Subject: Two-armed picking robot for warehouse aisles

Hello,

We are a start-up selling order picking as a service to small warehouses. We need a mobile robot that drives along the shelves, picks single items with two arms and lays them in a tote it carries. The first units must be with pilot customers in about six months; after that we expect 50 a year. It is a premium machine, but customers will compare it with a picker's wages.

It must pick from shelves between 500 and 2,300 mm high, with up to 3 kg in each hand and items up to 70 mm thick. The tote is our customers' own: 410 x 310 mm at the rim, 386 x 286 mm at the base, 172 mm high, up to 30 kg in all. Some customers will fit their own hands, so the arms must end in ISO 9409-1-31.5-4-M5.

While travelling it may be at most 1,000 mm long, 600 mm wide and 1,800 mm high, and it may weigh 220 kg empty. We want at least 1.2 m/s on concrete that is up to 5 mm uneven. It works an 8-hour shift on one charge, at a mean of 300 W. Our docks charge 51.2 V packs at 58.4 V and 25 A.

People walk in the same aisles, so plan for ISO 3691-4 and ISO 10218-1. Anyone must be able to stop it from either end, and to free a trapped person when the main battery is dead. There is cardboard dust, and bottles leak in totes; neither may harm the electrics. Our technicians must reach fuses, computers and drive electronics on site without taking the arms off.

We do final assembly ourselves. Around us are the usual suppliers: moulders, foundries, a forge, machinists, sheet-metal and welding shops, extruders, printing bureaux, thermoformers, rubber and gear makers, platers, painters and board assemblers.

Regards,
Head of Operations

## Design

**1. What the aisle asks**

My mass budget is 180 kg; adding up the pieces gives nearer 196 kg. With a 30 kg tote and 6 kg in the hands, I size for 232 kg. What rides on the lift is 42 kg: torso 12, arms 20, hands 2, head 2, goods 6. The worst cases are an arm stretched level with 3 kg, the torso bent over a low shelf, and a stop at full speed with a full tote.

**2. Reaching 2,300 mm with a short arm**

- *Long arms on a fixed shoulder lose.* From a shoulder at 1,166 mm, the links would need about 1.1 m. The arm's own moment grows at least with length squared: 32 N m x (1.1/0.6)² = 108 N m. That needs a far larger joint.
- *A single-stage lift loses.* 620 mm of stroke needs about 720 mm of rail, which from the saddle at 901 mm ends at 1,620 mm, where neck and head stand.
- *Chosen:* links of 330 and 270 mm, and a lift of two 310 mm stages. Raised, the shoulder is at 1,786 mm. A level hand at 2,300 mm still reaches about 0.6 m out.

A ball screw moves the torso along the middle stage, and two 2 mm wire ropes raise that stage by as much. The screw therefore carries twice the load, 2 x 42 x 9.81 = 820 N, and the middle stage's own 5 to 6 kg: about 880 N. A second brake sits on the screw itself, because the servo's brake holds nothing if the belt fails.

**3. Bending to 500 mm without falling over**

A waist hinge at 795 mm tilts the torso forward, and a turning joint below it points the torso at either side or the rear. At 60°, with 100 mm of lift out, the shoulder is 1,014 mm high, so a hand at 500 mm is within the links.

With the 42 kg taken at the shoulder, that pose puts 42 x 9.81 x 0.47 x sin 60° = 168 N m on the waist, before the column's own weight. At 90° with the lift fully out it would be about 410 N m. That exceeds the drive's 294 N m, and I estimate that a wheel lifts at about 345 N m over a side. The safety controller therefore caps the moment at 190 N m over a side, 230 over the rear and 210 over the tote.

**4. Keeping the drive wheels on the floor**

- *Drive wheels fixed between four castors* hang free in a 5 mm dip. *Sprung wheels* let a tall robot lean when it reaches out.
- *Chosen:* on each side a rigid rocker joins the drive wheel and the front castor, pivoting 120 mm ahead of the axle. The rear castors are fixed. A wheel can follow a floor 7 mm lower or 10 mm higher.

With the centre of mass about 30 mm behind the axle, the drive wheels carry (234/384) x (164/284) = 35 % of the weight. The 20.5 kg battery lies on a 10 mm steel floor plate to keep the mass low. Above the base the load-bearing parts are mostly aluminium.

**5. Torque at each axis**

| Axis | Needed | Available |
|---|---|---|
| Wheel | 232 kg at 1 m/s² plus 2 % rolling: 11 N m each | 19 rated, 55 peak |
| Turn | about 20 kg m² with the arms out x 2 rad/s² = 40 N m | 294; same unit as the waist |
| Waist | 230 N m at the cap | 294 rated, 647 peak |
| Lift screw | 880 N | 2,000 N rated |
| Arm 1 to 3 | 3 kg at 0.80 m is 24 N m; about 55.7 with the arm, estimated | 0.54 x 160 x 0.65 = 56; gear 64 mean |
| Wrist, 3 axes | 3 kg at 0.20 m is 6 N m; about 8.3 in all, estimated | 10 rated, 28 peak |

Two joint sizes serve all twelve arm axes. Each has a frameless motor, strain-wave gear, crossed roller bearing, brake and driver board around a hollow shaft.

**6. Stiff arm links**

The cast links are troughs with 3.5 mm floors and 5 mm rims. Left open and free to warp, the upper arm would twist roughly 10° at 56 N m. A 2 mm plate, bonded and screwed on, closes it to a box with a shear stress of 56,000 / (2 x 1,950 x 2) = 7 MPa in the plate, away from its openings.

**7. Tote, leaks and dust**

Two acetal rails and four side guides centre the tote by its base. The deck tray beneath is a roof: it runs 80 mm past the electrics box in front, and a rubber dam closes it to the pedestal behind. A 12 mm curb guards the cable window over the battery. No fan draws dust in.

**8. People**

Safety scanners look out at both ends. From 1.5 m/s at 2 m/s², braking takes 1.5²/4 = 0.56 m of a 1.1 m field. With the deck 0.13 m ahead of the scanner, (1.1 - 0.56 - 0.13)/1.5 = 0.27 s is left to respond; the response times are still to be added up. I estimate that a loaded chassis nods at 3.1 m/s², so I don't brake harder. That stop needs 232 x 2 = 464 N from tyres that carry about 41 % of the weight, a friction of 0.5 (0.58 at 35 %, with no tote), so it must be tested on dusty concrete, also in reverse, where braking takes load off them, and the field lengthened to suit the longest stop found. Lift, waist and turn move only while the field is clear. The arms must wait too, and at a standstill the field, ending at the shelves, must keep people out of reach of hands and column; passers-by will then cost picks. Stop buttons sit at both ends, low and at hand height, and on the torso's back. A selector and a held button release the brakes in groups from a separate 24 V battery.

**9. Energy and cables**

The pack holds 51.2 x 52 = 2,660 Wh; a shift takes 300 x 8 = 2,400 Wh, or 90 %. One 11 mm trunk passes through the turn's bore and round the waist, then rises inside the mast as a 30-turn spiral that the lift draws out. In each arm, two power cores, a CAN pair and a camera cable run through the hollow joints; only the wrist camera's short lead shows outside.

**Making, at 50 a year**

- Floor plate, sheet housings and most skins: laser-cut, bent or rolled. They need no tools and can change after the pilots.
- Covers with shapes that sheet can't take: nylon powder printing, split where needed to fit the printer.
- Ten arm castings per robot: investment-cast A356, machined only at joint faces and screw holes. At 100 to 200 of a kind, a die-casting die doesn't pay, and milling from solid turns most of the block to chips.
- Shoulder cap and link covers: vacuum-formed ABS, with large radii, and draft on the cap's walls.
- Mast and stage: sawn extrusions with milled rail grooves.
- Thick aluminium plates, rockers, waist fork, saddle and guide shoes: milled from aluminium plate, for their bores and seats.
- Joint barrels, shafts and housings: turned, so that their seats are concentric.
- Bought: motors, gears, bearings, rails, screw, brakes, scanners, cameras, battery, controllers and grippers.

**Assembly and service**

1. Build the twelve joint modules on the bench, and test each one clamped in a fixture, as its long screws go in only at the arm.
2. Fit rockers, castors, sensors and battery to the floor plate; close it with the top plate and add the electrics.
3. Add pedestal, turn drive, waist fork and waist drive.
4. Build mast, stage and torso frame from the inside out, then bolt the column on.
5. Fit the torso's electronics and skins, then the arms from the shoulder outward.
6. Fit cap, neck and head; slide the deck in from the front, and screw the front's upper stop button to its side.

The torso shells pull straight off with the arms in place. The battery slides out forward once the front skirt and sensors are off.

**Check against the brief**

- Length 898 mm, width 520 mm, height about 1,620 mm lowered: met.
- Mass 180 kg budgeted, 196 kg summed, limit 220 kg: met; to be weighed.
- 3 kg a hand: to be tested warm. At full stretch it is within the shoulder's rated torque only while the item's centre lies between the finger pads; 10 mm farther out uses up the margin. The arm must be weighed; if the sum passes 56 N m, these joints need a stronger motor.
- 500 to 2,300 mm: met in height. Over a side in the 60° pose above, 190 - 168 = 22 N m is left for the column and the arms' reach. The middle stage alone takes about 5.5 x 9.81 x 0.4 x sin 60° = 19 N m and the mast the rest, so reaching out there needs a pose with less bend. How deep into a shelf the hands can go under the moment cap must be worked out pose by pose, then tested; too little would call for ballast or a wider stance.
- Items of 70 mm: met; the gripper opens 80 mm.
- Tote and 30 kg: met. The 386 x 286 mm base has 389 x 292 mm between guides and ramps. Each rail's 147 N, 82 mm from the box's wall, bends the 3 mm tray at 147 x 82/(286 x 3²/6) = 28 MPa; even 5052-H32 sheet yields at about 160.
- Tool flange: met in bolt circle, recess, dowel and outside diameter. At 63 mm across, as wide as the wrist needs, it would shut out hands that centre on the standard's smaller outside diameter, so its front 6 mm are turned down to that 40 mm.
- 1.2 m/s: met; 1,100°/s on a 160 mm wheel is 1.54 m/s. With lift or arms out, the base only creeps.
- 5 mm floor: met; ground clearance is 13 mm.
- 8 hours at 300 W: to be tested. The 10 % reserve will shrink as the pack ages. Once it holds less than 2,400 Wh, it must be replaced.
- Dock supply: voltage and current met (16 cells x 3.65 V = 58.4 V; 25 A is about 0.5 C); the place of the contacts under the floor is still to be agreed.
- Safety standards and brake release: to be tested, once risk assessment and performance levels are worked out. A freed lift only sinks; raising it off someone takes 880/2 = 440 N plus friction, too much for one helper, so freeing someone beneath it is not met until the screw has a hand crank. The lift column is bare and the bumper is no sensor, so safety there rests on the scanners.
- Stop from either end: met. The low buttons, 108 and 115 mm above the floor, are no use to anyone who can't bend down, and the one on the torso's back rises to about 1.9 m with the lift. Each end therefore has another about where a standing adult's fingertips hang: at 630 mm on the pedestal's back, and at 650 mm on a bracket ahead of the tote's left corner. The arms' paths are planned round that bracket.
- Leaks and dust: to be tested.
- Service with the arms on: met, but the base's electronics need the deck off, and before it the stop button at its side, whose cable is plugged in beneath; the first joints' boards need the head and cap off. The lift ropes, two that raise the middle stage and one that draws it in, are wear parts. If one breaks, a slack-rope switch must stop the lift. That need is not met: it has to be worked out where a switch can feel each rope, as they are stiff beside their ends and the lifting ropes otherwise run behind a guard, and how much slack a sound rope shows when the waist bends. A life test must set when all three are changed.
- Cost: not costed; parts and assembly hours must be priced before release, and set against a picker's wages.
- Six months: open; it depends on delivery of gears and motors, and on the slack-rope switch and hand crank called for above, which the model doesn't have yet.

design.py (build123d, millimetres) builds the pieces and their assembly, and ends with product, the parts list, where each made piece names the folder of its shop programs. Part 1 of 7:

FILE: design.py
"""Dual-arm picking robot: wheeled base, tote deck, pedestal, turning turret, waist, lifting torso, head and two six-axis arms."""

import math
from bisect import bisect
from collections import defaultdict
from functools import cache
from itertools import accumulate
from types import SimpleNamespace

from build123d import *


# ---------------------------------------------------------------- fasteners
PITCH = {2.5: 0.45, 3: 0.5, 4: 0.7, 5: 0.8, 6: 1, 8: 1.25, 10: 1.5, 12: 1.75, 22: 1}
CLEAR = {2.5: 2.9, 3: 3.4, 4: 4.5, 5: 5.5, 6: 6.6, 8: 9, 12: 13}
COUNTERBORE = {2.5: 5.2, 3: 6.2, 4: 8.2, 5: 9.5, 6: 11}
CAP_HEAD = {2.5: (4.5, 2), 3: (5.5, 2.5), 4: (7, 3), 5: (8.5, 4), 6: (10, 5), 8: (13, 6)}  # ISO 4762: across, key
BUTTON_HEAD = {3: (5.7, 1.65, 2), 4: (7.6, 2.2, 2.5), 5: (9.5, 2.75, 3), 6: (10.5, 3.3, 4), 8: (14, 4.4, 5)}  # ISO 7380: across, high, key
SUNK_HEAD = 2.24  # ISO 10642: head over thread
CLINCH, CLINCH_SHANK = {4: (5.4, 7.9, 2), 6: (8.7, 11, 4)}, 0.9  # self-clinching nuts: hole, across, high
TAPPING_D, TAPPING_PILOT = 2.9, 2.3  # thread-forming screw in nylon
BREAK = 0.4  # lead-in on turned edges
SHEET_BREAK = 0.25  # on the cut edges of sheet that a hand meets
BOND, PLAY, CAN_PLAY = 0.04, 0.04, 0.06  # play of a bonded seat, of a pilot, and of a joint module in its seat
PRESS, SQUEEZE = 0.02, 0.2  # the seat of a bush or dowel is so much under size, a rubber sleeve so much over
RING_PRESS, SLIP = 0.01, 0.02  # a bearing's fixed outer ring is so tight; a floating one, or a dowel's free end, so loose
PIN, PIN_OUT = (8, 20), 9  # dowel that locates a bolted face, and how far it stands out of the piece that it is pressed into
PIN_SLOT = 10  # length of the slot for the second dowel of a bought output

# ---------------------------------------------------------------- spring-applied brakes: the disc slides on a hexagon hub, and is clamped against a steel plate
BRAKES = {
    "joint": SimpleNamespace(d=43.5, t=8, plate=1, disc=(26, 1.8), hub=15, bore=12 + BOND, pcd=36, m=3, start=0),
    "screw": SimpleNamespace(d=52, t=22, plate=2.5, disc=(35, 3.5), hub=20, bore=16 + BOND, pcd=43, m=4, start=30),
    "body": SimpleNamespace(d=104, t=24, plate=3, disc=(76, 4.8), hub=46, bore=40, pcd=92, m=4, start=30),
}

# ---------------------------------------------------------------- base; x is forward, the axle lies over the origin
BASE_HALF_L, BASE_HALF_W = 408, 242
BASE_END_R, BASE_END_ANGLE, BASE_CORNER_R = 295, 48, 75
BASE_END_X = BASE_HALF_L - BASE_END_R
FLOOR_Z, FLOOR_T = 22, 10
FLOOR_TOP = FLOOR_Z + FLOOR_T
SKIRT_T, SKIRT_TOP = 2, 150
LIP_W, LIP_H, LIP_R, LIP_INSET, LIP_FROM = 18, 5, 2, 7, 76
LIP_HOLE, LIP_HOLE_ANGLE = 8.5, -24
BUMPER_W, BUMPER_H, BUMPER_R, BUMPER_FROM = 8, 14, 2.4, 103
RUBBER_RIM = (6, 7, 1.5)  # width, height and edge of the strip under the bumper
RIM_Z, RIM_SCREW_X, RIM_SCREW_ANGLE = 27, 180, 24
ARCH_Z, ARCH_R, ARCH_OPEN_R, ARCH_ROOM_R, ARCH_T, ARCH_SCREW_X, ARCH_EDGE_R, ARCH_SEAM = 85, 102, 72, 91, 18, 94, 11, 1.5
PANEL_T, PANEL_ANGLE, PANEL_Z, PANEL_TOP, PANEL_WING_Z = 1.5, 47, 36, 138, 92
WINDOW_W, WINDOW_H, WINDOW_Z = 92, 30, 74
STOP_HOLE, RESET_HOLE, RESET_Z = 22.3, 12.2, 116
END_FITTINGS = {  # angle round the end and height of the stop button; angle, height, length and tilt of the light strips
    "rear": SimpleNamespace(stop=(31, 108), light=(42, 88, 66, 90)),
    "front": SimpleNamespace(stop=(20, 115), light=(37, 115, 62, 0)),
}
LIGHT_W = 16
WHEEL_D, WHEEL_W, WHEEL_Y, HUB_D, HUB_WEB, HUB_RECESS_D, HUB_PCD = 160, 40, 208, 126, 10, 74, 56
AXLE_Z = WHEEL_D / 2
HUB_HOLE_PCD, HUB_SEAT, HUB_CAP_D, HUB_CAP_T = 104, 26, 72, 4
# On each side a rocker joins drive wheel and front castor; the rear castors are fixed. The wheels carry 35 % of the weight, 41 % with a full tote.
# The pivots lie ahead of the centre of mass in every working pose, and the buffers end a nod before the rubber rim can reach the floor.
PIVOT_X, PIVOT_Z, ROCK = 120, 65, (-2, 3)  # degrees: the floor under a wheel may be 7 lower or 10 higher
ROCKER_Y, ROCKER_T, ROCKER_TAIL, ROCKER_BELLY, ROCKER_LOW, ROCKER_TOP, ROCKER_KNEE, ROCKER_NOSE_H = 166, 38, -100, 52, 37, 130, 215, 20
BUFFERS_X, ROCKER_BUFFER = (-85, 195), (24, 11)
GEARBOX_PILOT, GEARBOX_FLANGE, GEARBOX_HOLES = 70, 68, (78, 52)
PIVOT_D, PIVOT_SEAT, PIVOT_SINK, PIVOT_FLOAT = 25, 30, 4.5, 0.1  # the pin, its depth in the post, its head's in the rocker, and the play at each side
BUSH_D, BUSH_L, BUSH_FLANGE = 28, 15, (35, 1.5)  # ISO 3547 flanged bush
PIVOT_POST, PIVOT_POST_HOLES = (48, 40), (28, 20)
CASTOR_H, CASTOR_WHEEL, CASTOR_W, CASTOR_TRAIL, CASTOR_RACE, CASTOR_HOLE, CASTOR_STUD = 85, 65, 28, 18, 50, 108, 22
CASTOR_X, CASTOR_Y, REAR_CASTOR = 284, 153, (-264, 176)  # as far out as they can swivel; the rear pair stands in the corners, against tipping sideways
FRONT_CASTOR_HOLE = 112  # the front pair also swings back and forth with its rockers
CASTOR_ARM_W, CASTOR_ARM_T, CASTOR_ARM_HOLES = 52, 8, (30, 37)
POCKET_T, POCKET_W, POCKET_HALF, POCKET_FOOT, POCKET_HOLES, POCKET_TURN = 6, 44, 58, 94, (22, 166), 64
POST_D = 25
POSTS = [(x, y * sy) for x, y in ((195, 105), (-130, 182), (-215, 85)) for sy in (1, -1)]
BATTERY, BATTERY_X, BATTERY_HOLES = (470, 160, 135), 37, (490, 120)  # 16 prismatic cells 148 x 28 x 115; it slides out forward once the front skirt and sensors are off
BATTERY_PLUG = ((5, 45), 28, 12)  # from and to, width and height
CHARGE_X, CHARGE_BLOCK, CHARGE_HOLES = -270, (60, 120, 8), 100  # contacts for a dock in the floor
GRIP_HOLE, GRIP_L = 9, 8  # rubber grip for a 7 mm cable
SENSOR_WALL_X, SENSOR_SHELF_Z, SENSOR_T, SENSOR_W, SENSOR_FOOT_HOLES = 372, 100, 3, 124, (388, 54)
SCANNER_X, SCANNER_D, SCANNER_TOP = 352, 40, 186
SCANNER_BODY, SCANNER_BODY_X, SCANNER_HOLES = 80, 337, 60
CAMERA, CAMERA_HOLES = (90, 25, 23), 45
CAMERA_SOCKET, CAMERA_WAY = (8.4, 2.6, 6.2), 16  # USB Type-C in the middle of its back, and the hole for its plug
SLAB_Z, SLAB_T, SLAB_EDGE_R = 190, 20, 10
SLAB_TOP = SLAB_Z + SLAB_T
SLAB_PLAN = [(-388, 150, 80), (-110, 232, 200), (340, 232, 70)]  # corners of one side, with their radii

# ---------------------------------------------------------------- deck
HOUSING_T, HOUSING_HALF_W, HOUSING_REAR, HOUSING_FRONT, HOUSING_R, HOUSING_FLANGE = 2, 222, -141, 378, 45, 27
HOUSING_SCREWS_X, HOUSING_SCREW_Y, HOUSING_FRONT_SCREWS = (-22, 110, 255), 204, (315, 120)
TRAY_Z, TRAY_T, TRAY_HALF_W, TRAY_REAR, TRAY_FRONT, TRAY_TOP, TRAY_FLANGE = 365, 3, 235, -104, 458, 530, 26
TRAY_WAY, SENSOR_CABLE = (30, 14), 3  # place and size of the hole for the sensor's cable
TRAY_TAIL, TRAY_NOTCH, TRAY_TAIL_R = -148, (-124, 151), 38  # its floor runs on to the pedestal and round its sides, and roofs the electrics
TRAY_SEAL = (7, 12)  # width on the tray and height of the rubber dam that closes it to the pedestal
BAND_T, BAND_TOP, BAND_REAR, BAND_FRONT, BAND_REAR_R, BAND_FRONT_R, BAND_RETURN_Y = 1.5, 532, -151, 482, 45, 22, 158
BAND_SCREWS = [(x, z) for x in (-78, 404) for z in (404, 508)]
BAND_LINE, BAND_LINE_STEP, BAND_LINE_W, BAND_LINE_DEPTH = [(26, 536), (80, 478), (170, 440)], 14, 3, 0.4  # two lines sweep down each side
BAND_LINES = [[(x + k * BAND_LINE_STEP, z) for x, z in BAND_LINE] for k in (0, 1)]
LID_REAR, LID_FRONT, LID_T, LID_SCREWS_X, LID_SCREW_Y = -30, 126, 2, (-12, 108), 218
STOP_BOX, STOP_BOX_AT, STOP_BOX_FOOT = (38, 38, 40), (463, 229, 588), (22, -9)  # the front's stop button at hand height, ahead of the tote; the distance and the line of its two screws
STOP_BRACKET_T, STOP_WAY_Y = 4, 150  # its bracket, and its cable's way into the black housing
STOP_BRACKET = [(392, 394, 8), (416, 394, 8), (416, 480, 10), (481, 540, 10), (481, 600), (443, 600), (443, 570, 10), (392, 530, 10)]  # from the side
TOTE_L, TOTE_W, TOTE_H, TOTE_X, TOTE_Z = 310, 410, 172, 285, 400
TOTE_TAPER = 12
RAIL_W, RAIL_Y, RAIL_STOP, RAIL_SCREWS_X = 20, 140, 10, (-110, 55)
TOTE_PLAY, TOTE_RAMP, TOTE_GUIDE_SCREWS_Y = 1.5, (18, 36), (165, 187)  # side guides: play at each side, and the width and height of their ramps
ELECTRICS = {  # centre and turn; length, width and height; every socket has 45 or more of room for its plug
    "Main controller": ((205, 115, 0), (160, 110, 50)),
    "Safety controller": ((205, -120, 0), (140, 90, 70)),
    "Wheel driver": ((15, 125, 0), (150, 90, 42)),
    "Body driver": ((15, -125, 0), (150, 90, 42)),
    "Converter": ((295, -10, 90), (110, 70, 36)),
    "Contactor": ((105, 0, 90), (70, 84, 62)),
    "Fuse holder": ((-66, 0, 0), (50, 30, 30)),
    "Release battery": ((345, -128, 90), (90, 44, 50)),
}
ON_FLANGE, FLANGE_NOTCH = "Release battery", (332, 82)  # it stands on the housing front's flange, which is cut back round the converter
RELEASE_Z, RELEASE_SWITCH_Y, RELEASE_BUTTON_Y = 335, -25, 25  # the brakes' release, under the deck's overhang and out of the arms' way
CABLE_WAY = (15, 0, 70, 104)  # centre, length and width of the window between base and deck
CURB_H, CURB_T, CURB_SPIGOT = 12, 3, 4  # keeps what lies on the top plate out of that window

# ---------------------------------------------------------------- pedestal, turret and waist
BODY_X = -205  # the turning axis
PEDESTAL_TOP, PEDESTAL_R, PEDESTAL_T = 690, 72, 1.5
PEDESTAL = SimpleNamespace(z=(SLAB_TOP, PEDESTAL_TOP), rear=(172, 153), front=(153, 153), side=(153, 140), r=PEDESTAL_R)
RECESS_X, RECESS_TOP, RECESS_R = 80, 653, 30
RECESS_PANEL_X = RECESS_X - 3
PEDESTAL_SCREWS = {"rear": [(-12, 276), (-48, 434), (-48, 659)], "front": [(51, 276), (48, 434), (48, 659)]}
PEDESTAL_SLOT = 26  # the rear cover's upper screws sit at the front end of slots
CLIP_Z, RECESS_WAY, RECESS_HOLE = 512, (40, 252), 44
PEDESTAL_STOP_Z = 630  # the rear's stop button at hand height, close under the pedestal's plate
COLUMN_T, COLUMN_FROM, COLUMN_TO, COLUMN_FOOT_Y, COLUMN_HEAD_Y = 6, -72, 72, 91, 111
COLUMN_SCREWS_X, COLUMN_FOOT_SCREW_Y, COLUMN_HEAD_SCREW_Y = (-55, 0, 55), 104, 121
TURN_SEAT, PLATE_T = 665, 12
TURRET_Z, TURRET_TOP, TURRET_LIP, TURRET_WALL, TURRET_SEAM_X = 695, 894.5, 753, 3, 20
TURRET_NOTCH = [(-40, TURRET_TOP), (-14, TURRET_LIP)]
TURRET_SCREWS_X = (6, 38)
WAIST_Z, WAIST_SEAT_Y, UPRIGHT_T, UPRIGHT_EAR_X, UPRIGHT_PIN_X = 795, -76, 20, 100, 70
CHEEK_Y, CHEEK_T, CHEEK_R, CHEEK_HALF, CHEEK_EDGE_R = 106, 16, 56, 60, 2
SADDLE_Z, SADDLE_T, SADDLE_SCREWS_X = 885, 16, (-28, 0, 28)
DOWEL, DOWEL_X = (8, 30), 46  # two pins carry the waist's torque from cheek to saddle
HOOD_R, HOOD_T, HOOD_SLOT, HOOD_SCREW_X, HOOD_SCREWS_Y = 86.5, 2.5, (-5, 24), 95, (-30, 58)  # cover of the waist drive
SADDLE_TOP = SADDLE_Z + SADDLE_T
TRUNNION_BEARING, TRUNNION_SPIGOT, TRUNNION_FLOAT = (25, 52, 15), 8, 1.5  # 6205; its outer ring slides, since the reducer's bearing locates the waist
BIG = SimpleNamespace(  # size 40 strain-wave unit with a 115 x 25 frameless motor, for body turn and waist
    flange=175, flange_t=14, pcd=158, n=8, body=140, depth=40, out_z=30, out_d=118, out_pcd=88, bore=46, input_d=64, input_z=-48, input_pcd=55,
    motor=(115, 25, 7, 88, 72), stack_top=-56, can_d=138, can_pcd=127, can_end=-97, can_wall=7, shaft=40, shaft_bore=32, shaft_end=-134,
    liner=30, ratio=160)

# ---------------------------------------------------------------- lift; x is measured from the turning axis
STROKE = 310  # of each of the two stages
OVERRUN = 4  # the carriages can run so much further, while the buffer on the ball screw gives
MAST_X, MAST_L, MAST_W, MAST_R, TUBE_WALL, SIDE_WALL, MAST_TOP, END_T = -1, 60, 64, 4, 5, 7, 1318, 8
STAGE_X, STAGE_L, STAGE_W, STAGE_Z, STAGE_TOP, STAGE_R = 9, 98, 114, 905, 1360, 8
PORT_IN = 7.5  # screw ports, from the outside of the tubes
GUIDE_L, GUIDE_W, GUIDE_H, GUIDE_FIRST, GUIDE_PITCH, GUIDE_HOLES = 415, 15, 10, 7.5, 40, 11  # MGN15 profile rail
BLOCK_L, BLOCK_W, BLOCK_H, BLOCK_HOLES, BLOCK_STEP = 42, 32, 16, (25, 20), 53
GUIDE_SINK, BLOCK_SINK = 1, 2  # rails and carriages lie in milled grooves, whose shoulders take the pitching moment
GUIDE_ROOM = 0.15  # a groove is so much wider; once the guides run true, the gap at each shoulder is filled with retaining compound
MAST_SEAT, STAGE_SEAT = MAST_W / 2 - GUIDE_SINK, STAGE_W / 2 - GUIDE_SINK
SHOE_T, SHOE_WEB, SHOE_SIDES, SHOE_PIN, SHOE_PIN_Y = 7, 2, (-22, 31), (6, 12), 24  # inside the stage that groove is in a dowelled shoe
SHOE_L, SHOE_LEAD_IN, SHIM_TAIL = BLOCK_STEP + BLOCK_L - 2, 0.8, 5  # the shim is pushed in from the stage's foot until it is flush
SHIM_T = STAGE_W / 2 - SIDE_WALL - MAST_SEAT - BLOCK_H - SHOE_WEB  # nominal: each shim is chosen from sheets 0.1 apart, to the gap that the extrusion leaves
SHEAVE_X, SHEAVE_Y, SHEAVE_Z, SHEAVE_R, SHEAVE_W, ROPE_D = 64, 19, 965, 23, 8, 2  # all ropes are 8 x 19 in parallel lay, with a steel core
RETURN_Y, RETURN_Z = 37, 1315  # sheave of the rope that draws the stage in again
RETURN_ROPE_D = 3  # no weight hangs on it, but it backs up the buffers at the foot of the stroke
RETURN_FOOT_X = 37  # its end in the saddle, set back so that the rope clears the turret's lip with the waist level
GUARD_X, GUARD_HALF, GUARD_Z, GUARD_T, GUARD_SCREWS_Z, GUARD_FOOT = 92, 29, (934, 1262), 2, (1030, 1230), 7  # cover of the lifting ropes and their sheaves
TERMINAL_L, TERMINAL_STUD, TERMINAL_OUT, SADDLE_SINK = 14, 28, 10, 4  # a rope's end is set between two nuts
TRUNK_D, TRUNK_WAY, COIL_D, COIL_TURNS, COIL_Z = 11, 30, 33, 30, (935, 1280)  # inside the mast the trunk is a spiral cable, which the lift draws out to 2.8 times its length
SCREW_X, SCREW_Y, SCREW_D, SCREW_LEAD, SCREW_TOP, NUT_D, NUT_HOLES = -71, -44, 16, 5, 1394, 28, (22, 31)
NUT_BEAM_T, NUT_BEAM_Y, BUFFER_WELL = 20, -15, 20  # on the nut's side the stage head is a deep beam, which holds it square to the screw; a buffer lands in a well in it
DRIVE_Z, DRIVE_T, MOTOR_SEAT_T, BELT_CENTRES, BELT_TAKE_UP = 985, 20, 10, 57.2, 1  # the servo slides so far each way in slots, to tension a 215 mm belt
NUT_FLANGE_T, SCREW_BUFFER = 10, (25, 35)  # bore and outside of the ring on the screw's brake, which that flange meets at the top of the stroke
SCREW_BEARING = (10, 30, 14)  # 3200 double-row angular contact
BEARING_CAP, BEARING_CAP_PCD, BEARING_CAP_NIP = (26, 52, 3), 41, 0.1  # bore, outside and thickness; the ring stands so far proud of the cap's recess, and is clamped
PULLEY_TEETH, BELT_PITCH, BELT_W, BELT_Z = (24, 16), 5, 9, DRIVE_Z - 8.5
DRIVE_LEGS = [(-86, -73), (-56, -73), (-71, 46)]
SERVO_PILOT, SERVO_SINK, SERVO_PCD, SERVO_SHAFT, MOTOR_STEP, PULLEY_WAY, MOTOR_SLOT = 50, 4, 70, 14, 31.2, 34, 6  # 60 mm servo flange

# ---------------------------------------------------------------- torso and head
TORSO_Z, TORSO_FLOOR_T, SHOULDER_Z, SHOULDER_T, SHELL_T, SIDE_T = 945, 12, 1296, 12, 1.5, 2
TORSO_FLOOR_TOP, TORSO_EDGE_R = TORSO_Z + TORSO_FLOOR_T, 10
SHOULDER_TOP = SHOULDER_Z + SHOULDER_T
TORSO = SimpleNamespace(z=(TORSO_FLOOR_TOP, SHOULDER_Z), rear=(104, 120), front=(104, 120), side=(122, 138), r=45)
SHELL_SEAM_X, SHELL_SCREWS_Z, TORSO_STOP_Z, TORSO_PORT_Z = 55, (1115, 1245), 1262, 1152
CHEST_Z, CHEST_PLAN = 1160, [(48, -85, 35), (66, 85, 30)]  # the shield on the chest: corners of one side
SIDE_FLANGE_HALF, SIDE_SCREWS_X, SIDE_SCREW_Y = 45, (-30, 30), (105, 121)
SIDE_GAP, SIDE_SLOT = 2.5, 4  # a side's head only sits on the tips of two screws: with its foot unscrewed it swings out and drops clear of yoke and arm
CARRIAGE_Y, CARRIAGE_T, CARRIAGE_HALF, CARRIAGE_SCREWS_X = STAGE_SEAT + BLOCK_H - BLOCK_SINK, 14, 36, (-24, 24)
CAP_Z, CAP_HALF_L, CAP_HALF_W, CAP_R, CAP_DRAFT, CAP_CROWN, CAP_CROWN_R, CAP_EDGE_R, CAP_T = 1300, 123, 240, 86, 6, 1411, 1300, 24, 2.6
CAP_COLLAR_R, CAP_COLLAR_TOP, CAP_SCREW_X, CAP_SCREWS_Z = 32, 1424, -17, (1312, 1362)
YOKE_ROWS = [(1256, 120.5, 138.5, 47), (1276, 122.5, 160, 55), (1290, 123, 205, 72), (1296, 123, 236, 84), *((z, CAP_HALF_L, CAP_HALF_W, CAP_R) for z in (CAP_Z - 1, CAP_Z))]  # z, half length, half width, corner
YOKE_SCREWS, YOKE_ARCH = (160, 292), (64, 1293, 30)
YOKE_HEM = [(0.2, 1284), (40, 1282, 60), (112, 1250)]  # y and z of its lower edge; the shells end a seam below it, and pull straight off
SHOULDER_PLAN, SHOULDER_WAY = [(114, 146, 20), (44, 226, 20)], (66, 105)
BRIDGE_Z, BRIDGE_T, BRIDGE_HALF, BRIDGE_FOOT, BRIDGE_W = 1389, 3, 92, 120, 44
BUS_SERVO, BUS_SERVO_AXIS, HORN_D, HORN_PCD, HORN_T = (46.5, 28.5, 34), 11.25, 20.5, 16, 6
NECK_D, NECK_TOP, TILT_Z, NECK_SCREWS_Z = 54, 1458, 1472, (1442, 1452)
HEAD_WALL, VISOR_X, TONGUE_X, TONGUE_Z, TONGUE_H, VISOR_SCREW_X = 2.5, 70, -12, 1522, 52, 15
HEAD_ROWS = [  # x, half width, chin and crown of the frame whose corners are rounded off
    (-114, 5, 1552, 1562), (-112, 28, 1526, 1586), (-92, 52, 1488, 1602), (-60, 66, 1463, 1610), (-20, 73, 1447, 1617),
    (25, 71, 1444, 1619), (66, 67, 1444, 1618), (90, 55, 1461, 1607), (99, 26, 1501, 1567), (100, 5, 1528, 1540)]
HEAD_SHELF_Z, HEAD_ARM_T, HEAD_CAMERA_X, HEAD_CAMERA_Z, HEAD_BOSS = 1500, 7, 60, 1546, (-45, 51, 1546)
HUB_BOARD, HUB_BOARD_R, HUB_BOARD_HOLES, HUB_BOARD_Z = (116, 96), 3, (92, 48), 1228
HUB_SOCKETS = {  # up and forward
    "trunk": (26, 28), "signals": (0, 38), "lift": (-30, 20), "lift signals": (-32, 38), "computer": (-48, 0), "left": (42, 6), "right": (42, -11.5), "stop": (0, -40), "button": (-22, -40), "neck": (22, -40)}
HUB_INLET, HUB_PLUG_H = 28, 22  # length of the trunk's lying XT90 socket, and what an arm's XT60 plug adds to its cores' bend
COMPUTER, COMPUTER_Z, LIFT_DRIVER, LIFT_DRIVER_Z = (130, 100, 34), 1185, (84, 60, 26), 1108

# ---------------------------------------------------------------- arms
ARM_X, ARM_Y = -186, 188
# Joint modules, measured from the face that carries them toward the output
LARGE = SimpleNamespace(
    ring=70, pcd=62, n=8, spline_w=7.5, teeth_d=50.8, cup_end=34, bearing_end=48, head_seat=44, boss=32, boss_t=4, boss_pcd=24, boss_m=5, boss_n=8, spigot=16, m=4, inner=46, out_pcd=36,
    motor=(50, 18, 4, 35, 26), can_d=55, shield_d=55, ratio=160, bolt="Screw M3x50", cup_screw="Screw M5x12", out_screw="Screw M4x12", grip=6)
SMALL = SimpleNamespace(
    ring=58, pcd=50, n=4, spline_w=6, teeth_d=35.6, cup_end=29.5, bearing_end=40, head_seat=35, boss=23, boss_t=3, boss_pcd=17, boss_m=4, boss_n=6, spigot=11, m=4, inner=36, out_pcd=29,
    motor=(40, 12, 3.6, 25.5, 17), can_d=44, shield_d=43, ratio=100, bolt="Screw M3x40", cup_screw="Screw M4x10", out_screw="Screw M4x10", grip=5)
SIZES = {"large": LARGE, "small": SMALL}
FLANGE_T, STACK_TOP, PILOT, CAN_WALL, LEAD_ROOM, ROTOR_OVER = 5, -4, 1.5, 6, 6, 0.5  # the last two: under the stack for winding ends and leads, and what the magnets stand past it
PORT_WAY, PORT_GROMMET_BORE = 20, 16  # the cable's way into each link, and the rubber sleeve that lines it; the chain's plug passes both
SHAFT_BEARING, SHAFT_BORE, LINER_D, LINER_BORE, LINER_BUSH_L, ABUTMENT = (12, 21, 5), 9, 8, 7, 5, 14.6  # 6801
FRONT_BEARING, SNAP_RING, SNAP_GROOVE = -1, (1.75, 1), (21.6, 1.1, 0.9)  # the locating bearing lies between a shoulder and a snap ring: its width and thickness; its groove's diameter, width and land
LINER_OUT, EYE, EYE_H, MOUTH_D = 1.5, LINER_BORE - 0.1, 1.8, 11  # a rounded nylon eye at each end keeps the cores off the liner's edges
ANCHOR_H, ANCHOR_T, ANCHOR_LEG, COMB_Z = 5, 1.8, 6, 1.5  # the bridge over the code disc, whose comb grips the cores before their solder
ARM_CORE, COAX_D, CORE_BEND = 2.1, 1.8, 6.5  # 2 mm2 in thin ETFE, 150 deg C; the wrist camera's cable; their least radius
WAVE_WASHER = (17, 20.7, 0.2, 1.3)  # bore, outside, thickness and height; it preloads the rear bearing from a gap of 1
BRAKE_T, BOARD_PCD, STANDOFF, BOARD_T = BRAKES["joint"].t, BRAKES["joint"].pcd, 5, 1.6
JOINT_BOARD = (BRAKES["joint"].d, LINER_D + 1)
BOARD_IN, BOARD_OUT, PAD_R, PAD_STEP, CORE_HOLE = 202, 158, 18.5, 14, 2.15  # where the chain's leads are soldered to the board, the angle from core to core, and a core's hole
LEAD_ANGLE, LEAD_R, LEAD_HOLE, LEAD_BORE, LEADS_D = 60, 16.3, 4.5, 3.5, 2.8  # way of the motor's three 1.3 mm leads, and their bundle
ROTOR_MAGNET, MAGNET_GAP = (18, 3), 0.5  # outside and thickness of the ring whose rim lies over the board's angle sensor, and its gap to the brake
CODE_DISC, CODE_GAP, CODE_READER_R = (29, 1.2, 12, 2.6), 1.4, 11.24  # the output's nonius disc and its hub, its height over the board, and the radius between its two tracks
CHAIN_PLUG, CHAIN_Y = (24, 14, 5.5), -13  # plug and socket between two modules, and their lane in a link
for size in SIZES.values():
    size.face = size.bearing_end + 1  # where the next link begins
    size.output = size.face + PILOT
    size.room_end = STACK_TOP - size.motor[1] - LEAD_ROOM
    size.can_end = size.room_end - CAN_WALL
    size.board = size.can_end - BRAKE_T - STANDOFF
BARRELS = {"Arm base": ("large", 82), "Shoulder barrel": ("large", 82), "Elbow barrel": ("large", 77), "Wrist barrel": ("small", 64)}
ARM_BASE_D, ARM_BASE_H = 94, 36
LINK_WALL, COVER_T, SEAM = 3.5, 2, 0.4  # the castings' inside corners are drawn without the foundry's R 0.5
# A plate under the cover, bonded and screwed to the rim, closes each link to a box.
LINK_RIM, LINK_PLATE_T, LINK_PLATE_WAY, LINK_BOSS_D, LINK_BOSS_IN, LINK_BOSS_X = 5, 2, 48, 9, 7, 42
LINKS = {  # length, radius at each end, depth of the casting and of its cover, stub under the next module, the plate's screws on each side
    "upper arm": SimpleNamespace(length=330, r=(41, 38.5), depth=28, cover=28, stub=13, port=LARGE, seat=LARGE, posts=(70, 260), screws=6),
    "forearm": SimpleNamespace(length=270, r=(38.5, 32), depth=27, cover=28, stub=3, port=LARGE, seat=SMALL, posts=(62, 208), screws=5),
}
ELBOWS = {  # barrel, port, the port's place along the barrel and its reach, where the cover begins and how far it wraps
    "shoulder": SimpleNamespace(size=LARGE, d=83, port_d=81, port_z=-42, reach=81, end=-83, cap_z=-52, cap_x=41, strip_x=-34, strip_z=-16, edge=14, screws=(-6, 33)),
    "wrist": SimpleNamespace(size=SMALL, d=65, port_d=63, port_z=-34, reach=34, end=-67, cap_z=-54, cap_x=25, strip_x=-6, strip_z=-10, edge=8, screws=(10, 24.5)),
}
STRIP_HALF = 21.8  # the strip of the shoulder's cover is trimmed to this half width, so that it ends in a land and not in a feather edge
SEAT_T = 8  # wall that carries a module
TOOL_FLANGE_T, TOOL_PCD, TOOL_RECESS, FLANGE_WAY = 10, 31.5, 20, 12  # ISO 9409-1-31.5-4-M5
TOOL_SPIGOT = (40, 6)  # outside and length of its front, on which some hands centre
FLANGE_SINK_D, FLANGE_SINK = 7.4, 4.2  # for the heads of its own screws
GRIPPER, JAW, JAW_OPEN = (104, 44, 44), (22, 24, 8), 22
FINGER_L, FINGER_T, FINGER_W, PAD = 48, 6, 20, (26, 18, 2)
GRIP_STROKE, PINION_R = 40, 3  # of each jaw
WRIST_CAMERA = (50, 22, 24)


# ================================================================ sketches and features that several pieces share
LOW = (Align.CENTER, Align.CENTER, Align.MIN)
HIGH = (Align.CENTER, Align.CENTER, Align.MAX)
FLIP = Rot(180, 0, 0)


def facing(origin, z, x=None):
    """A place whose z axis points along z."""
    return Plane(origin, x_dir=x, z_dir=z).location


def circle_of(pcd, count, z=0.0, start=0.0):
    return [Rot(0, 0, start + k * 360 / count) * Pos(pcd / 2, 0, z) for k in range(count)]


def grid_of(across_x, across_y, z=0.0):
    return [Pos(sx * across_x / 2, sy * across_y / 2, z) for sx in (1, -1) for sy in (1, -1)]


def flipped(places):
    return [at * FLIP for at in places]


def drill(places, d, depth, above=0.0):
    """Holes that go in against each place's z axis."""
    with Locations(*[at * Pos(0, 0, above) for at in places]):
        Cylinder(d / 2, depth + above, align=HIGH, mode=Mode.SUBTRACT)


def counterbore(places, m, sink, depth, above=0.0):
    drill(places, CLEAR[m], depth)
    drill(places, COUNTERBORE[m], sink, above)


def countersink(places, m, depth):
    drill(places, CLEAR[m], depth)
    with Locations(*places):
        Cone(CLEAR[m] / 2, SUNK_HEAD * m / 2, (SUNK_HEAD * m - CLEAR[m]) / 2, align=HIGH, mode=Mode.SUBTRACT)


def seat(at, d, depth):
    """A bore with its lead-in."""
    drill([at], d, depth)
    with Locations(at):
        Cone(d / 2, d / 2 + BREAK, BREAK, align=HIGH, mode=Mode.SUBTRACT)


def blind_holes(places, d, depth):
    """Holes that end in the drill's point."""
    drill(places, d, depth)
    with Locations(*[at * Pos(0, 0, -depth) * FLIP for at in places]):
        Cone(d / 2 - 0.1, 0, 0.3 * (d - 0.2), align=LOW, mode=Mode.SUBTRACT)


def block(x, y, z, mode=Mode.ADD):
    """A box between two values on each axis."""
    with Locations((sum(x) / 2, sum(y) / 2, sum(z) / 2)):
        Box(abs(x[1] - x[0]), abs(y[1] - y[0]), abs(z[1] - z[0]), mode=mode)


def boss(places, d, height):
    with Locations(*places):
        Cylinder(d / 2, height, align=LOW)


def turning(points):
    """1 at each corner of a closed outline that stands out, -1 at each hollow one."""
    turns = [(b - a).cross(c - b).Z for a, b, c in zip([points[-1], *points], points, [*points[1:], points[0]])]
    area = sum(a.cross(b).Z for a, b in zip(points, [*points[1:], points[0]]))
    return [1 if t * area > 0 else -1 for t in turns]


def half_section(*corners, edge=BREAK):
    """The (diameter, z) outline of a round piece, with its square outer edges broken."""
    points, outline = [Vector(d / 2, z) for d, z in corners], []
    for a, b, c, turn in zip([points[-1], *points], points, [*points[1:], points[0]], turning(points)):
        cut = min(edge, 0.4 * (a - b).length, 0.4 * (c - b).length)
        square = abs((a - b).normalized().dot((c - b).normalized())) < 0.01
        outline += [b + (a - b).normalized() * cut, b + (c - b).normalized() * cut] if turn > 0 and square and b.X > 0 and cut else [b]
    return Plane.XZ * Face(Wire.make_polygon(outline))


def ring_section(inner, outer, z0, z1, edge=BREAK):
    return half_section((inner, z0), (outer, z0), (outer, z1), (inner, z1), edge=edge)


def rounded_edges(corners, closed):
    """Lines and arcs through (x, y, radius) corners."""
    points, edges, stops = [Vector(c[0], c[1]) for c in corners], [], []
    for k, (b, corner) in enumerate(zip(points, corners)):
        r = corner[2] if len(corner) > 2 and (closed or 0 < k < len(points) - 1) else 0
        u, v = (points[k - 1] - b).normalized(), (points[(k + 1) % len(points)] - b).normalized()
        half = math.acos(max(-1, min(1, u.dot(v)))) / 2
        stops.append((b + u * (r / math.tan(half)), b + (u + v).normalized() * (r / math.sin(half) - r), b + v * (r / math.tan(half))) if r else (b, None, b))
    for k, (start, middle, end) in enumerate(stops):
        if middle is not None:
            edges.append(Edge.make_three_point_arc(start, middle, end))
        if closed or k < len(stops) - 1:
            edges.append(Edge.make_line(end, stops[(k + 1) % len(stops)][0]))
    return edges


def outline(*corners):
    """A flat face through (x, y) or (x, y, radius) corners, looking up."""
    area = sum(a[0] * b[1] - a[1] * b[0] for a, b in zip(corners, [*corners[1:], corners[0]]))
    return Face(Wire(rounded_edges(corners if area > 0 else corners[::-1], True)))


def bent_section(t, *corners):
    """The section of a bent sheet: (x, y, inner radius) corners of its middle line."""
    points, sides = [Vector(c[0], c[1]) for c in corners], []
    normals = [Vector(0, 0, 1).cross((b - a).normalized()) for a, b in zip(points, points[1:])]
    for side in (1, -1):
        row = []
        for k, point in enumerate(points):
            before, after = normals[max(k - 1, 0)], normals[min(k, len(normals) - 1)]
            moved = point + (before + after) * (side * t / 2 / (1 + before.dot(after)))
            inside = before.cross(after).Z * side > 0
            row.append((moved.X, moved.Y, corners[k][2] + (0 if inside else t) if len(corners[k]) > 2 else 0))
        sides += row[::side]
    return outline(*sides)


def rounded_box(length, width, r, x=0.0, y=0.0):
    return outline(*[(x + sx * length / 2, y + sy * width / 2, r) for sx, sy in ((1, 1), (-1, 1), (-1, -1), (1, -1))])


def slot(r0, r1, length):
    """Two circles along x and the tangents between them."""
    s = (r0 - r1) / length
    c = math.sqrt(1 - s * s)
    a, b = Vector(r0 * s, r0 * c), Vector(length + r1 * s, r1 * c)
    a2, b2 = Vector(a.X, -a.Y), Vector(b.X, -b.Y)
    return Face(Wire([Edge.make_three_point_arc(a, (-r0, 0), a2), Edge.make_line(a2, b2), Edge.make_three_point_arc(b2, (length + r1, 0), b), Edge.make_line(b, a)]))


def stadium(length, width):
    return Pos(-(length - width) / 2, 0) * slot(width / 2, width / 2, length - width)


def at_height(shape, side, z):
    """Half size of a tapered cover at height z; side is its rear, front or side."""
    low, high = getattr(shape, side)
    return low + (high - low) * (z - shape.z[0]) / (shape.z[1] - shape.z[0])


def wall_normal(shape, side, hand=1):
    lean = at_height(shape, side, 0) - at_height(shape, side, 1)
    return {"rear": Vector(-1, 0, lean), "front": Vector(1, 0, lean), "side": Vector(0, hand, lean)}[side].normalized()


def on_side(shape, x, z, hand):
    return facing((x, hand * at_height(shape, "side", z), z), wall_normal(shape, "side", hand))


def on_rear(shape, z):
    return facing((-at_height(shape, "rear", z), 0, z), wall_normal(shape, "rear"), (0, 1, 0))


def on_corner(shape, end, z, hand, angle=45):
    """A place on a rounded corner of a tapered cover, so many degrees round from the side; its y axis goes on round."""
    a, b = wall_normal(shape, end), wall_normal(shape, "side", hand)
    centre = Vector(math.copysign(at_height(shape, end, z), a.X) - shape.r / a.X, hand * at_height(shape, "side", z) - shape.r / b.Y, z)
    out = (a * math.sin(math.radians(angle)) + b * math.cos(math.radians(angle))).normalized()
    return facing(centre + out * shape.r, out, a.cross(b))


def tapered_body(shape, inset):
    """A box with leaning walls and round corners, which runs past both its ends."""
    z0, z1 = shape.z[0] - 20, shape.z[1] + 20
    half = lambda side, z: at_height(shape, side, z) - inset * math.hypot(1, at_height(shape, side, 0) - at_height(shape, side, 1))
    with BuildPart() as body:
        extrude(Plane.XZ * outline((-half("rear", z0), z0), (half("front", z0), z0), (half("front", z1), z1), (-half("rear", z1), z1)), 300, both=True)
        extrude(Plane.YZ * outline((-half("side", z0), z0), (half("side", z0), z0), (half("side", z1), z1), (-half("side", z1), z1)), 300, both=True, mode=Mode.INTERSECT)
        fillet([e for e in body.edges() if abs(e.tangent_at().Z) > 0.9], shape.r - inset)
    return body.part


def plan_of(shape, z, inset):
    rear, front = at_height(shape, "rear", z) - inset, at_height(shape, "front", z) - inset
    return rounded_box(rear + front, 2 * (at_height(shape, "side", z) - inset), shape.r - inset, (front - rear) / 2)


def on_level(z, face):
    return Pos(0, 0, z) * face


# ================================================================ standard parts
def hexagon(across_flats):
    return outline(*[(across_flats / math.sqrt(3) * math.cos(k * math.pi / 3), across_flats / math.sqrt(3) * math.sin(k * math.pi / 3)) for k in range(6)])


@cache
def make_cap_screw(m, length):
    head, key = CAP_HEAD[m]
    with BuildPart() as screw:
        revolve(half_section((0, -length), (m, -length), (m, 0), (head, 0), (head, m), (0, m), edge=0.1 * m), Axis.Z)
        extrude(on_level(m, hexagon(key)), -0.55 * m, mode=Mode.SUBTRACT)
    return screw.part


@cache
def make_button_screw(m, length):
    head, high, key = BUTTON_HEAD[m]
    with BuildPart() as screw:
        revolve(half_section((0, -length), (m, -length), (m, 0), (head, 0), (head, 0.15 * high), (0.85 * head, 0.6 * high), (1.25 * key, high), (0, high), edge=0), Axis.Z)
        extrude(on_level(high, hexagon(key)), -0.6 * high, mode=Mode.SUBTRACT)
    return screw.part


@cache
def make_sunk_screw(m, length):
    with BuildPart() as screw:
        revolve(half_section((0, -length), (m, -length), (m, (m - SUNK_HEAD * m) / 2), (SUNK_HEAD * m, 0), (0, 0), edge=0), Axis.Z)
        extrude(hexagon(BUTTON_HEAD[m][2]), -0.45 * m, mode=Mode.SUBTRACT)
    return screw.part


@cache
def make_tapping_screw(length):
    with BuildPart() as screw:
        revolve(half_section((0, -length), (1.5, -length), (TAPPING_D, 1.5 - length), (TAPPING_D, 0), (5.5, 0), (5.5, 1.4), (3.6, 2.4), (0, 2.4), edge=0), Axis.Z)
        block((-1.5, 1.5), (-0.35, 0.35), (1, 3), Mode.SUBTRACT)
        block((-0.35, 0.35), (-1.5, 1.5), (1, 3), Mode.SUBTRACT)
    return screw.part


@cache
def make_nut(m, across_flats, height):
    with BuildPart() as nut:
        extrude(hexagon(across_flats), height)
        Hole(m / 2)
    return nut.part


@cache
def make_clinch_nut(m):
    hole, across, high = CLINCH[m]
    with BuildPart() as nut:
        revolve(half_section((m, -CLINCH_SHANK), (hole, -CLINCH_SHANK), (hole, 0), (across, 0), (across, high), (m, high), edge=0), Axis.Z)
    return nut.part


@cache
def make_ring(inner, outer, height, edge=0.3):
    """Bushes, spacers, magnet rings and sleeves."""
    with BuildPart() as ring:
        revolve(ring_section(inner, outer, 0, height, edge), Axis.Z)
    return ring.part


@cache
def make_bearing_ring(sizes, which):
    bore, outer, width = sizes
    race, deep = bore + 0.32 * (outer - bore), 0.08 * (outer - bore)
    groove = lambda d: [(d, width / 2 + deep), (d - 2 * deep, width / 2), (d, width / 2 - deep)]
    with BuildPart() as ring:
        if which == "inner":
            revolve(half_section((race, 0), (bore, 0), (bore, width), (race, width), *groove(race), edge=0.3), Axis.Z)
        else:  # with its balls and shields
            lip = outer - 0.28 * (outer - bore)
            revolve(half_section((race + 0.1, 0.4), (lip, 0.4), (lip, 0), (outer, 0), (outer, width), (lip, width), (lip, width - 0.4), (race + 0.1, width - 0.4), *groove(race + 0.1), edge=0.3), Axis.Z)
    return ring.part


@cache
def make_buffer(d, height, m, stud):
    with BuildPart() as buffer:
        revolve(half_section((0, -stud), (m, -stud), (m, 0), (d, 0), (d, height - 3), (d - 5, height), (0, height), edge=0), Axis.Z)
    return buffer.part


@cache
def make_grommet(hole, t, bore):
    with BuildPart() as grommet:
        revolve(half_section((bore, 1.5), (hole + 5, 1.5), (hole + 5, 0), (hole, 0), (hole, -t), (hole + 1.2, -t), (hole - 1, -t - 2), (bore, -t - 2), edge=0), Axis.Z)
    return grommet.part


@cache
def make_stop_button():
    with BuildPart() as button:  # 22 mm panel hole, 32 mm mushroom
        revolve(half_section((0, -14), (22, -14), (22, 0), (29, 0), (29, 4), (20, 5), (20, 8), (32, 9), (32, 15), (26, 19), (14, 21), (0, 21), edge=0), Axis.Z)
    return button.part


@cache
def make_stop_contacts():
    with BuildPart() as contacts:  # ring nut and two contact blocks
        Cylinder(14.5, 14, align=HIGH)
        block((-14, 14), (-10, 10), (-34, -14))
        drill([Pos()], 22, 13.5)
        drill(flipped(grid_of(18, 10, -34)), 4, 3)
    return contacts.part


@cache
def make_release_switch():
    with BuildPart() as switch:  # 22 mm panel hole, with its knob
        revolve(half_section((0, -14), (22, -14), (22, 0), (29, 0), (29, 5), (24, 7), (0, 7), edge=0), Axis.Z)
        extrude(on_level(7, stadium(23, 6)), 10)
    return switch.part


@cache
def make_panel_button():
    with BuildPart() as button:  # 12 mm, lit
        revolve(half_section((0, -20), (12, -20), (12, 0), (14.5, 0), (13.5, 1.5), (10, 1.5), (10, 1), (0, 1), edge=0), Axis.Z)
    return button.part


@cache
def make_depth_camera():
    wide, high, deep = CAMERA
    with BuildPart() as camera:
        extrude(stadium(wide, high), deep)
        drill([Pos(x, 0, deep) for x in (-30, -12, 20, 33)], 9, 1)
        drill(flipped(camera_holes(0)), 3, 6)
        extrude(stadium(*CAMERA_SOCKET[:2]), CAMERA_SOCKET[2], mode=Mode.SUBTRACT)
    return camera.part


def camera_holes(z):
    return [Pos(s * CAMERA_HOLES / 2, 0, z) for s in (1, -1)]


def unit_holes(length, z):
    return [Pos(s * (length / 2 + 7), 0, z) for s in (1, -1)]

@cache
def make_unit(sizes, fins):
    """A boxed electrical unit with two mounting ears and a row of sockets on each side."""
    length, width, height = sizes
    with BuildPart() as unit:
        extrude(rounded_box(length, width, 3), height)
        extrude(rounded_box(length + 28, min(width - 8, 40), 4), 2)
        drill(unit_holes(length, 2), CLEAR[4], 2)
        if fins:
            with Locations((0, 0, height)), GridLocations(0, (width - 16) / (fins - 1), 1, fins):
                Box(length - 10, 4, 5, align=HIGH, mode=Mode.SUBTRACT)
        with Locations((0, width / 2, height / 2), (0, -width / 2, height / 2)), GridLocations(length / 4, 0, 3, 1):
            Box(length / 6, 6, 9, mode=Mode.SUBTRACT)
    return unit.part


@cache
def make_dowel(d, length):
    with BuildPart() as pin:
        revolve(half_section((0, 0), (d, 0), (d, length), (0, length)), Axis.Z)
    return pin.part


def brake_screws(kind, z):
    return circle_of(BRAKES[kind].pcd, 3, z, BRAKES[kind].start)


def brake_body(kind, z=0.0):
    """Friction plate, armature, springs and coil, down from the face at z that carries them."""
    b = BRAKES[kind]
    room, pocket, armature = 1.2 * b.hub, b.disc[0] + 0.4, z - b.plate - b.disc[1] - 0.2
    revolve(half_section((b.bore + 1, z), (b.d, z), (b.d, z - b.t), (room, z - b.t), (room, armature), (pocket, armature), (pocket, z - b.plate), (b.bore + 1, z - b.plate), edge=0.3), Axis.Z)
    drill(brake_screws(kind, z), CLEAR[b.m], b.t)


@cache
def make_brake_disc(kind):
    b = BRAKES[kind]
    with BuildPart() as disc:
        revolve(ring_section(b.bore, b.disc[0], -b.plate - 0.1 - b.disc[1], -b.plate - 0.1, 0.2), Axis.Z)
        extrude(hexagon(b.hub + 0.06), -b.t, mode=Mode.SUBTRACT)
    return disc.part


@cache
def make_brake_hub(kind):
    b = BRAKES[kind]
    with BuildPart() as hub:
        extrude(on_level(-b.t, hexagon(b.hub)), b.t - b.plate - 0.3)
        drill([Pos()], b.bore, b.t)
    return hub.part


@cache
def make_wave_washer(inner, outer, t, height):
    """Three waves, with their troughs on z = 0."""
    half = outer / 2 * math.sin(math.radians(60))
    r = (half ** 2 + (height - t) ** 2) / (2 * (height - t))
    with BuildPart() as wave:
        with BuildSketch(Plane.YZ):
            with Locations((0, r)):
                Circle(r)
            with Locations((0, r + t)):
                Circle(r, mode=Mode.SUBTRACT)
        extrude(amount=outer)
        revolve(Rot(0, 0, -60) * ring_section(inner, outer, -1, height + 1, 0), Axis.Z, 120, mode=Mode.INTERSECT)
    with BuildPart() as washer:
        with PolarLocations(0, 3):
            add(wave.part)
    return washer.part


# ================================================================ base
def rim_corners(inset, x_from):
    """One end of the base's outline, from x_from round to x_from."""
    a = math.radians(BASE_END_ANGLE)
    tip = BASE_END_X + (BASE_END_R - inset) / math.cos(a)
    half = BASE_HALF_W - inset
    corner = tip - half * math.tan(a)
    return [(x_from, -half), (corner, -half, BASE_CORNER_R - inset), (tip, 0, BASE_END_R - inset), (corner, half, BASE_CORNER_R - inset), (x_from, half)]


def on_end(angle, z, out=0.0):
    """A place on the round end of the skirt, looking outward."""
    return Pos(BASE_END_X, 0, z) * Rot(0, 0, angle) * facing((BASE_END_R + out, 0, 0), (1, 0, 0), (0, 1, 0))


def rim_screws(out):
    sides = [facing((RIM_SCREW_X, s * (BASE_HALF_W + out), RIM_Z), (0, s, 0)) for s in (1, -1)]
    return sides + [on_end(s * RIM_SCREW_ANGLE, RIM_Z, out) for s in (1, -1)]


def arch_screws(out):
    return [facing((s * ARCH_SCREW_X, BASE_HALF_W + out, RIM_Z), (0, 1, 0)) for s in (1, -1)]


HALF_TURNS = [Rot(0, 0, 0), Rot(0, 0, 180)]
CASTORS = [Pos(x, s * y, 0) for x, y in ((CASTOR_X, CASTOR_Y), REAR_CASTOR) for s in (1, -1)]
BATTERY_AT = Pos(BATTERY_X, 0, FLOOR_TOP)
POCKETS = [at * Rot(0, 0, math.copysign(POCKET_TURN, at.position.X * at.position.Y)) for at in CASTORS[2:]]
SIDES = {"left": 1, "right": -1}
POST_FACE = ROCKER_Y - BUSH_FLANGE[1] - PIVOT_FLOAT


def outward(hand, x, y, z=0.0):
    """A place on one side of the base, with its y axis pointing away from the middle."""
    return Pos(x, hand * y, z) * HALF_TURNS[hand < 0]


def pivot_post_at(hand):
    return outward(hand, PIVOT_X, POST_FACE - PIVOT_POST[1] / 2)


def pivot_post_holes(z, diagonal=1):
    """Screws on one diagonal, dowels on the other."""
    return [Pos(s * PIVOT_POST_HOLES[0] / 2, s * diagonal * PIVOT_POST_HOLES[1] / 2, z) for s in (1, -1)]


def on_pivot(hand, y):
    return facing((PIVOT_X, hand * y, PIVOT_Z), (0, hand, 0))


def rocker_buffers(hand):
    return [Pos(x, hand * (ROCKER_Y + ROCKER_T / 2), FLOOR_TOP) for x in BUFFERS_X]


def wheel_frame(hand):
    return facing((0, hand * ROCKER_Y, AXLE_Z), (0, hand, 0), (-1, 0, 0))


def sensor_feet(z):
    return [Pos(SENSOR_FOOT_HOLES[0], s * SENSOR_FOOT_HOLES[1], z) for s in (1, -1)]


def charge_screws(z):
    return [Pos(CHARGE_X, s * CHARGE_HOLES / 2, z) * FLIP for s in (1, -1)]


@cache
def make_floor_plate():
    end = rim_corners(SKIRT_T, 0)[1:-1]
    notch, tyre, inner = ROCKER_BELLY + 6, WHEEL_D / 2 - 3, WHEEL_Y - 4
    side = [(tyre, BASE_HALF_W - SKIRT_T), (tyre, inner, 4), (notch, inner, 4), (notch, ROCKER_Y - 4, 5)]
    half = end + side + [(-c[0], *c[1:]) for c in side[::-1]]
    with BuildPart() as plate:
        extrude(on_level(FLOOR_Z, outline(*half, *[(-c[0], -c[1], *c[2:]) for c in half])), FLOOR_T)
        for pair, d in ((CASTORS[:2], FRONT_CASTOR_HOLE), (CASTORS[2:], CASTOR_HOLE)):
            drill([at * Pos(0, 0, FLOOR_TOP) for at in pair], d, FLOOR_T)
        drill([at * hole for at in POCKETS for hole in grid_of(*POCKET_HOLES, FLOOR_TOP)] + [BATTERY_AT * hole for hole in grid_of(*BATTERY_HOLES)], 6, FLOOR_T)
        drill([Pos(x, y, FLOOR_TOP) for x, y in POSTS], CLEAR[8], FLOOR_T)
        for hand in SIDES.values():
            drill([pivot_post_at(hand) * at for at in pivot_post_holes(FLOOR_TOP)], CLEAR[8], FLOOR_T)
            drill([pivot_post_at(hand) * at for at in pivot_post_holes(FLOOR_TOP, -1)], PIN[0] + SLIP, FLOOR_T)
            drill(rocker_buffers(hand), 6, FLOOR_T)
        drill([turn * hole for turn in HALF_TURNS for hole in sensor_feet(FLOOR_TOP)] + charge_screws(FLOOR_Z), 5, FLOOR_T)
        drill([Pos(CHARGE_X, 0, FLOOR_TOP)], GRIP_HOLE, FLOOR_T)
        drill([turn * hole for turn in HALF_TURNS for hole in rim_screws(-SKIRT_T) + arch_screws(-SKIRT_T)], 4, 14, 0.2)
    return plate.part


@cache
def camera_window():
    half = math.degrees(WINDOW_W / 2 / BASE_END_R)
    with BuildPart() as window:
        end_band(BASE_END_R - 8, BASE_END_R + 8, WINDOW_Z - WINDOW_H / 2, WINDOW_Z + WINDOW_H / 2, -half, 2 * half)
        fillet([e for e in window.edges().filter_by(GeomType.LINE) if abs(e.tangent_at().Z) < 0.1], 4)
    return window.part


def cut_end_fittings(end):
    """The openings that a skirt and its panel share."""
    fit = END_FITTINGS[end]
    add(camera_window(), mode=Mode.SUBTRACT)
    drill([on_end(*fit.stop)], STOP_HOLE, 8, 8)
    if end == "rear":
        drill([on_end(0, RESET_Z)], RESET_HOLE, 8, 8)
    angle, z, length, tilt = fit.light
    for s in (1, -1):
        extrude(on_end(s * angle, z) * Rot(0, 0, tilt) * stadium(length, LIGHT_W), 10, both=True, mode=Mode.SUBTRACT)


@cache
def make_skirt(end):
    with BuildPart() as skirt:
        extrude(on_level(FLOOR_Z, outline(*rim_corners(0, 0), *rim_corners(SKIRT_T, 0)[::-1])), SKIRT_TOP - FLOOR_Z)
        extrude(Plane.XZ * Pos(0, ARCH_Z) * Rot(0, 0, -90) * slot(ARCH_ROOM_R - 3, ARCH_ROOM_R - 3, ARCH_Z), 300, both=True, mode=Mode.SUBTRACT)
        drill(rim_screws(0) + [facing((ARCH_SCREW_X, s * BASE_HALF_W, RIM_Z), (0, s, 0)) for s in (1, -1)], CLEAR[4], 4, 1)
        cut_end_fittings(end)
    return skirt.part


def swept_rim(inset, x_from, z, width, height, r):
    path = Pos(0, 0, z) * Wire(rounded_edges(rim_corners(inset, x_from), False))
    sweep(facing((x_from, inset - BASE_HALF_W, z), (1, 0, 0), (0, 1, 0)) * rounded_box(width, height, r), path)


@cache
def make_skirt_lip():
    with BuildPart() as lip:
        swept_rim(LIP_INSET, LIP_FROM, SKIRT_TOP + LIP_H / 2, LIP_W, LIP_H, LIP_R)
        drill([Pos(on_end(LIP_HOLE_ANGLE, SKIRT_TOP + LIP_H, -LIP_INSET - 1).position)], LIP_HOLE, LIP_H)
    return lip.part


@cache
def make_bumper():
    with BuildPart() as bumper:
        swept_rim(-BUMPER_W / 2, BUMPER_FROM, RIM_Z, BUMPER_W, BUMPER_H, BUMPER_R)
        countersink(rim_screws(BUMPER_W), 4, BUMPER_W + 1)
    return bumper.part


@cache
def make_rubber_rim():
    with BuildPart() as rim:
        swept_rim(-BUMPER_W / 2, BUMPER_FROM, RIM_Z - (BUMPER_H + RUBBER_RIM[1]) / 2, *RUBBER_RIM)
    return rim.part


def end_band(r0, r1, z0, z1, start, sweep_angle, mode=Mode.ADD):
    """Part of a ring about the centre of the base's round end."""
    revolve(Pos(BASE_END_X, 0, 0) * Rot(0, 0, start) * ring_section(2 * r0, 2 * r1, z0, z1, 0), Axis((BASE_END_X, 0, 0), (0, 0, 1)), sweep_angle, mode=mode)


@cache
def make_end_panel(end):
    with BuildPart() as panel:
        end_band(BASE_END_R, BASE_END_R + PANEL_T, PANEL_Z, PANEL_TOP, -PANEL_ANGLE, 2 * PANEL_ANGLE)
        if end == "front":  # a deep middle between two wings
            for s in (1, -1):
                end_band(BASE_END_R - 1, BASE_END_R + 3, PANEL_Z, PANEL_WING_Z, s * 38 - 12, 24, Mode.SUBTRACT)
                extrude(on_end(s * 22, 0) * outline((-s * 26, PANEL_Z - 1), (s * 32, PANEL_Z - 1), (s * 32, PANEL_WING_Z), (s * 14, PANEL_WING_Z)), 10, both=True, mode=Mode.SUBTRACT)
        corners = [e for e in panel.edges().filter_by(GeomType.LINE) if e.length < 2 and abs(e.center().Y) > 200 and e.center().Z > PANEL_Z + 1]
        fillet(corners, 18)
        cut_end_fittings(end)
    return panel.part


@cache
def make_light_strip(end):
    _, z, length, tilt = END_FITTINGS[end].light
    with BuildPart() as light:  # a lens in the slot, and its flange behind the skirt
        extrude(on_end(0, z, -10) * Rot(0, 0, tilt) * stadium(length + 8, LIGHT_W + 10), 12)
        end_band(BASE_END_R - SKIRT_T, BASE_END_R + 5, 0, SKIRT_TOP + 20, -20, 40, Mode.SUBTRACT)
        extrude(on_end(0, z, -6) * Rot(0, 0, tilt) * stadium(length - 0.8, LIGHT_W - 0.8), 10)
        end_band(BASE_END_R + PANEL_T + 0.5, BASE_END_R + 9, 0, SKIRT_TOP + 20, -20, 40, Mode.SUBTRACT)
    return light.part


@cache
def make_wheel_arch():
    arch = lambda r, y: facing((0, y, ARCH_Z), (0, 1, 0), (0, 0, -1)) * slot(r, r, 2 * ARCH_Z)
    with BuildPart() as cover:
        extrude(arch(ARCH_R, BASE_HALF_W), ARCH_T)
        fillet(cover.faces().sort_by(Axis.Y)[-1].edges(), ARCH_EDGE_R)
        extrude(arch(ARCH_R, BASE_HALF_W), -20)  # hood over the tyre
        block((-120, 120), (200, BASE_HALF_W), (-200, SKIRT_TOP + LIP_H + 0.5), Mode.SUBTRACT)
        block((-120, 120), (200, 300), (-200, RIM_Z - BUMPER_H / 2), Mode.SUBTRACT)
        for s in (1, -1):  # steps for the lips
            block((s * (LIP_FROM - 1), s * 120), (200, BASE_HALF_W + 2.5), (SKIRT_TOP - 0.5, SKIRT_TOP + LIP_H + 0.5), Mode.SUBTRACT)
        extrude(arch(ARCH_ROOM_R - 3, 200), WHEEL_Y + WHEEL_W + 3 - 200, mode=Mode.SUBTRACT)
        extrude(arch(ARCH_OPEN_R, 200), 100, mode=Mode.SUBTRACT)
        counterbore(arch_screws(ARCH_T), 4, ARCH_T - BUMPER_W, ARCH_T)
        with BuildPart(mode=Mode.SUBTRACT):  # seam at the crown
            block((-ARCH_SEAM / 2, ARCH_SEAM / 2), (BASE_HALF_W, 300), (ARCH_Z, 300))
            with BuildPart(mode=Mode.SUBTRACT) as under:
                extrude(arch(ARCH_R - ARCH_SEAM, BASE_HALF_W), ARCH_T - ARCH_SEAM)
                fillet(under.faces().sort_by(Axis.Y)[-1].edges(), ARCH_EDGE_R - ARCH_SEAM)
    return cover.part


# A wheel's pieces lie along z, which points outward from the rocker's inner face.
WHEEL_IN = WHEEL_Y - ROCKER_Y
WHEEL_SEAT = WHEEL_IN + HUB_SEAT
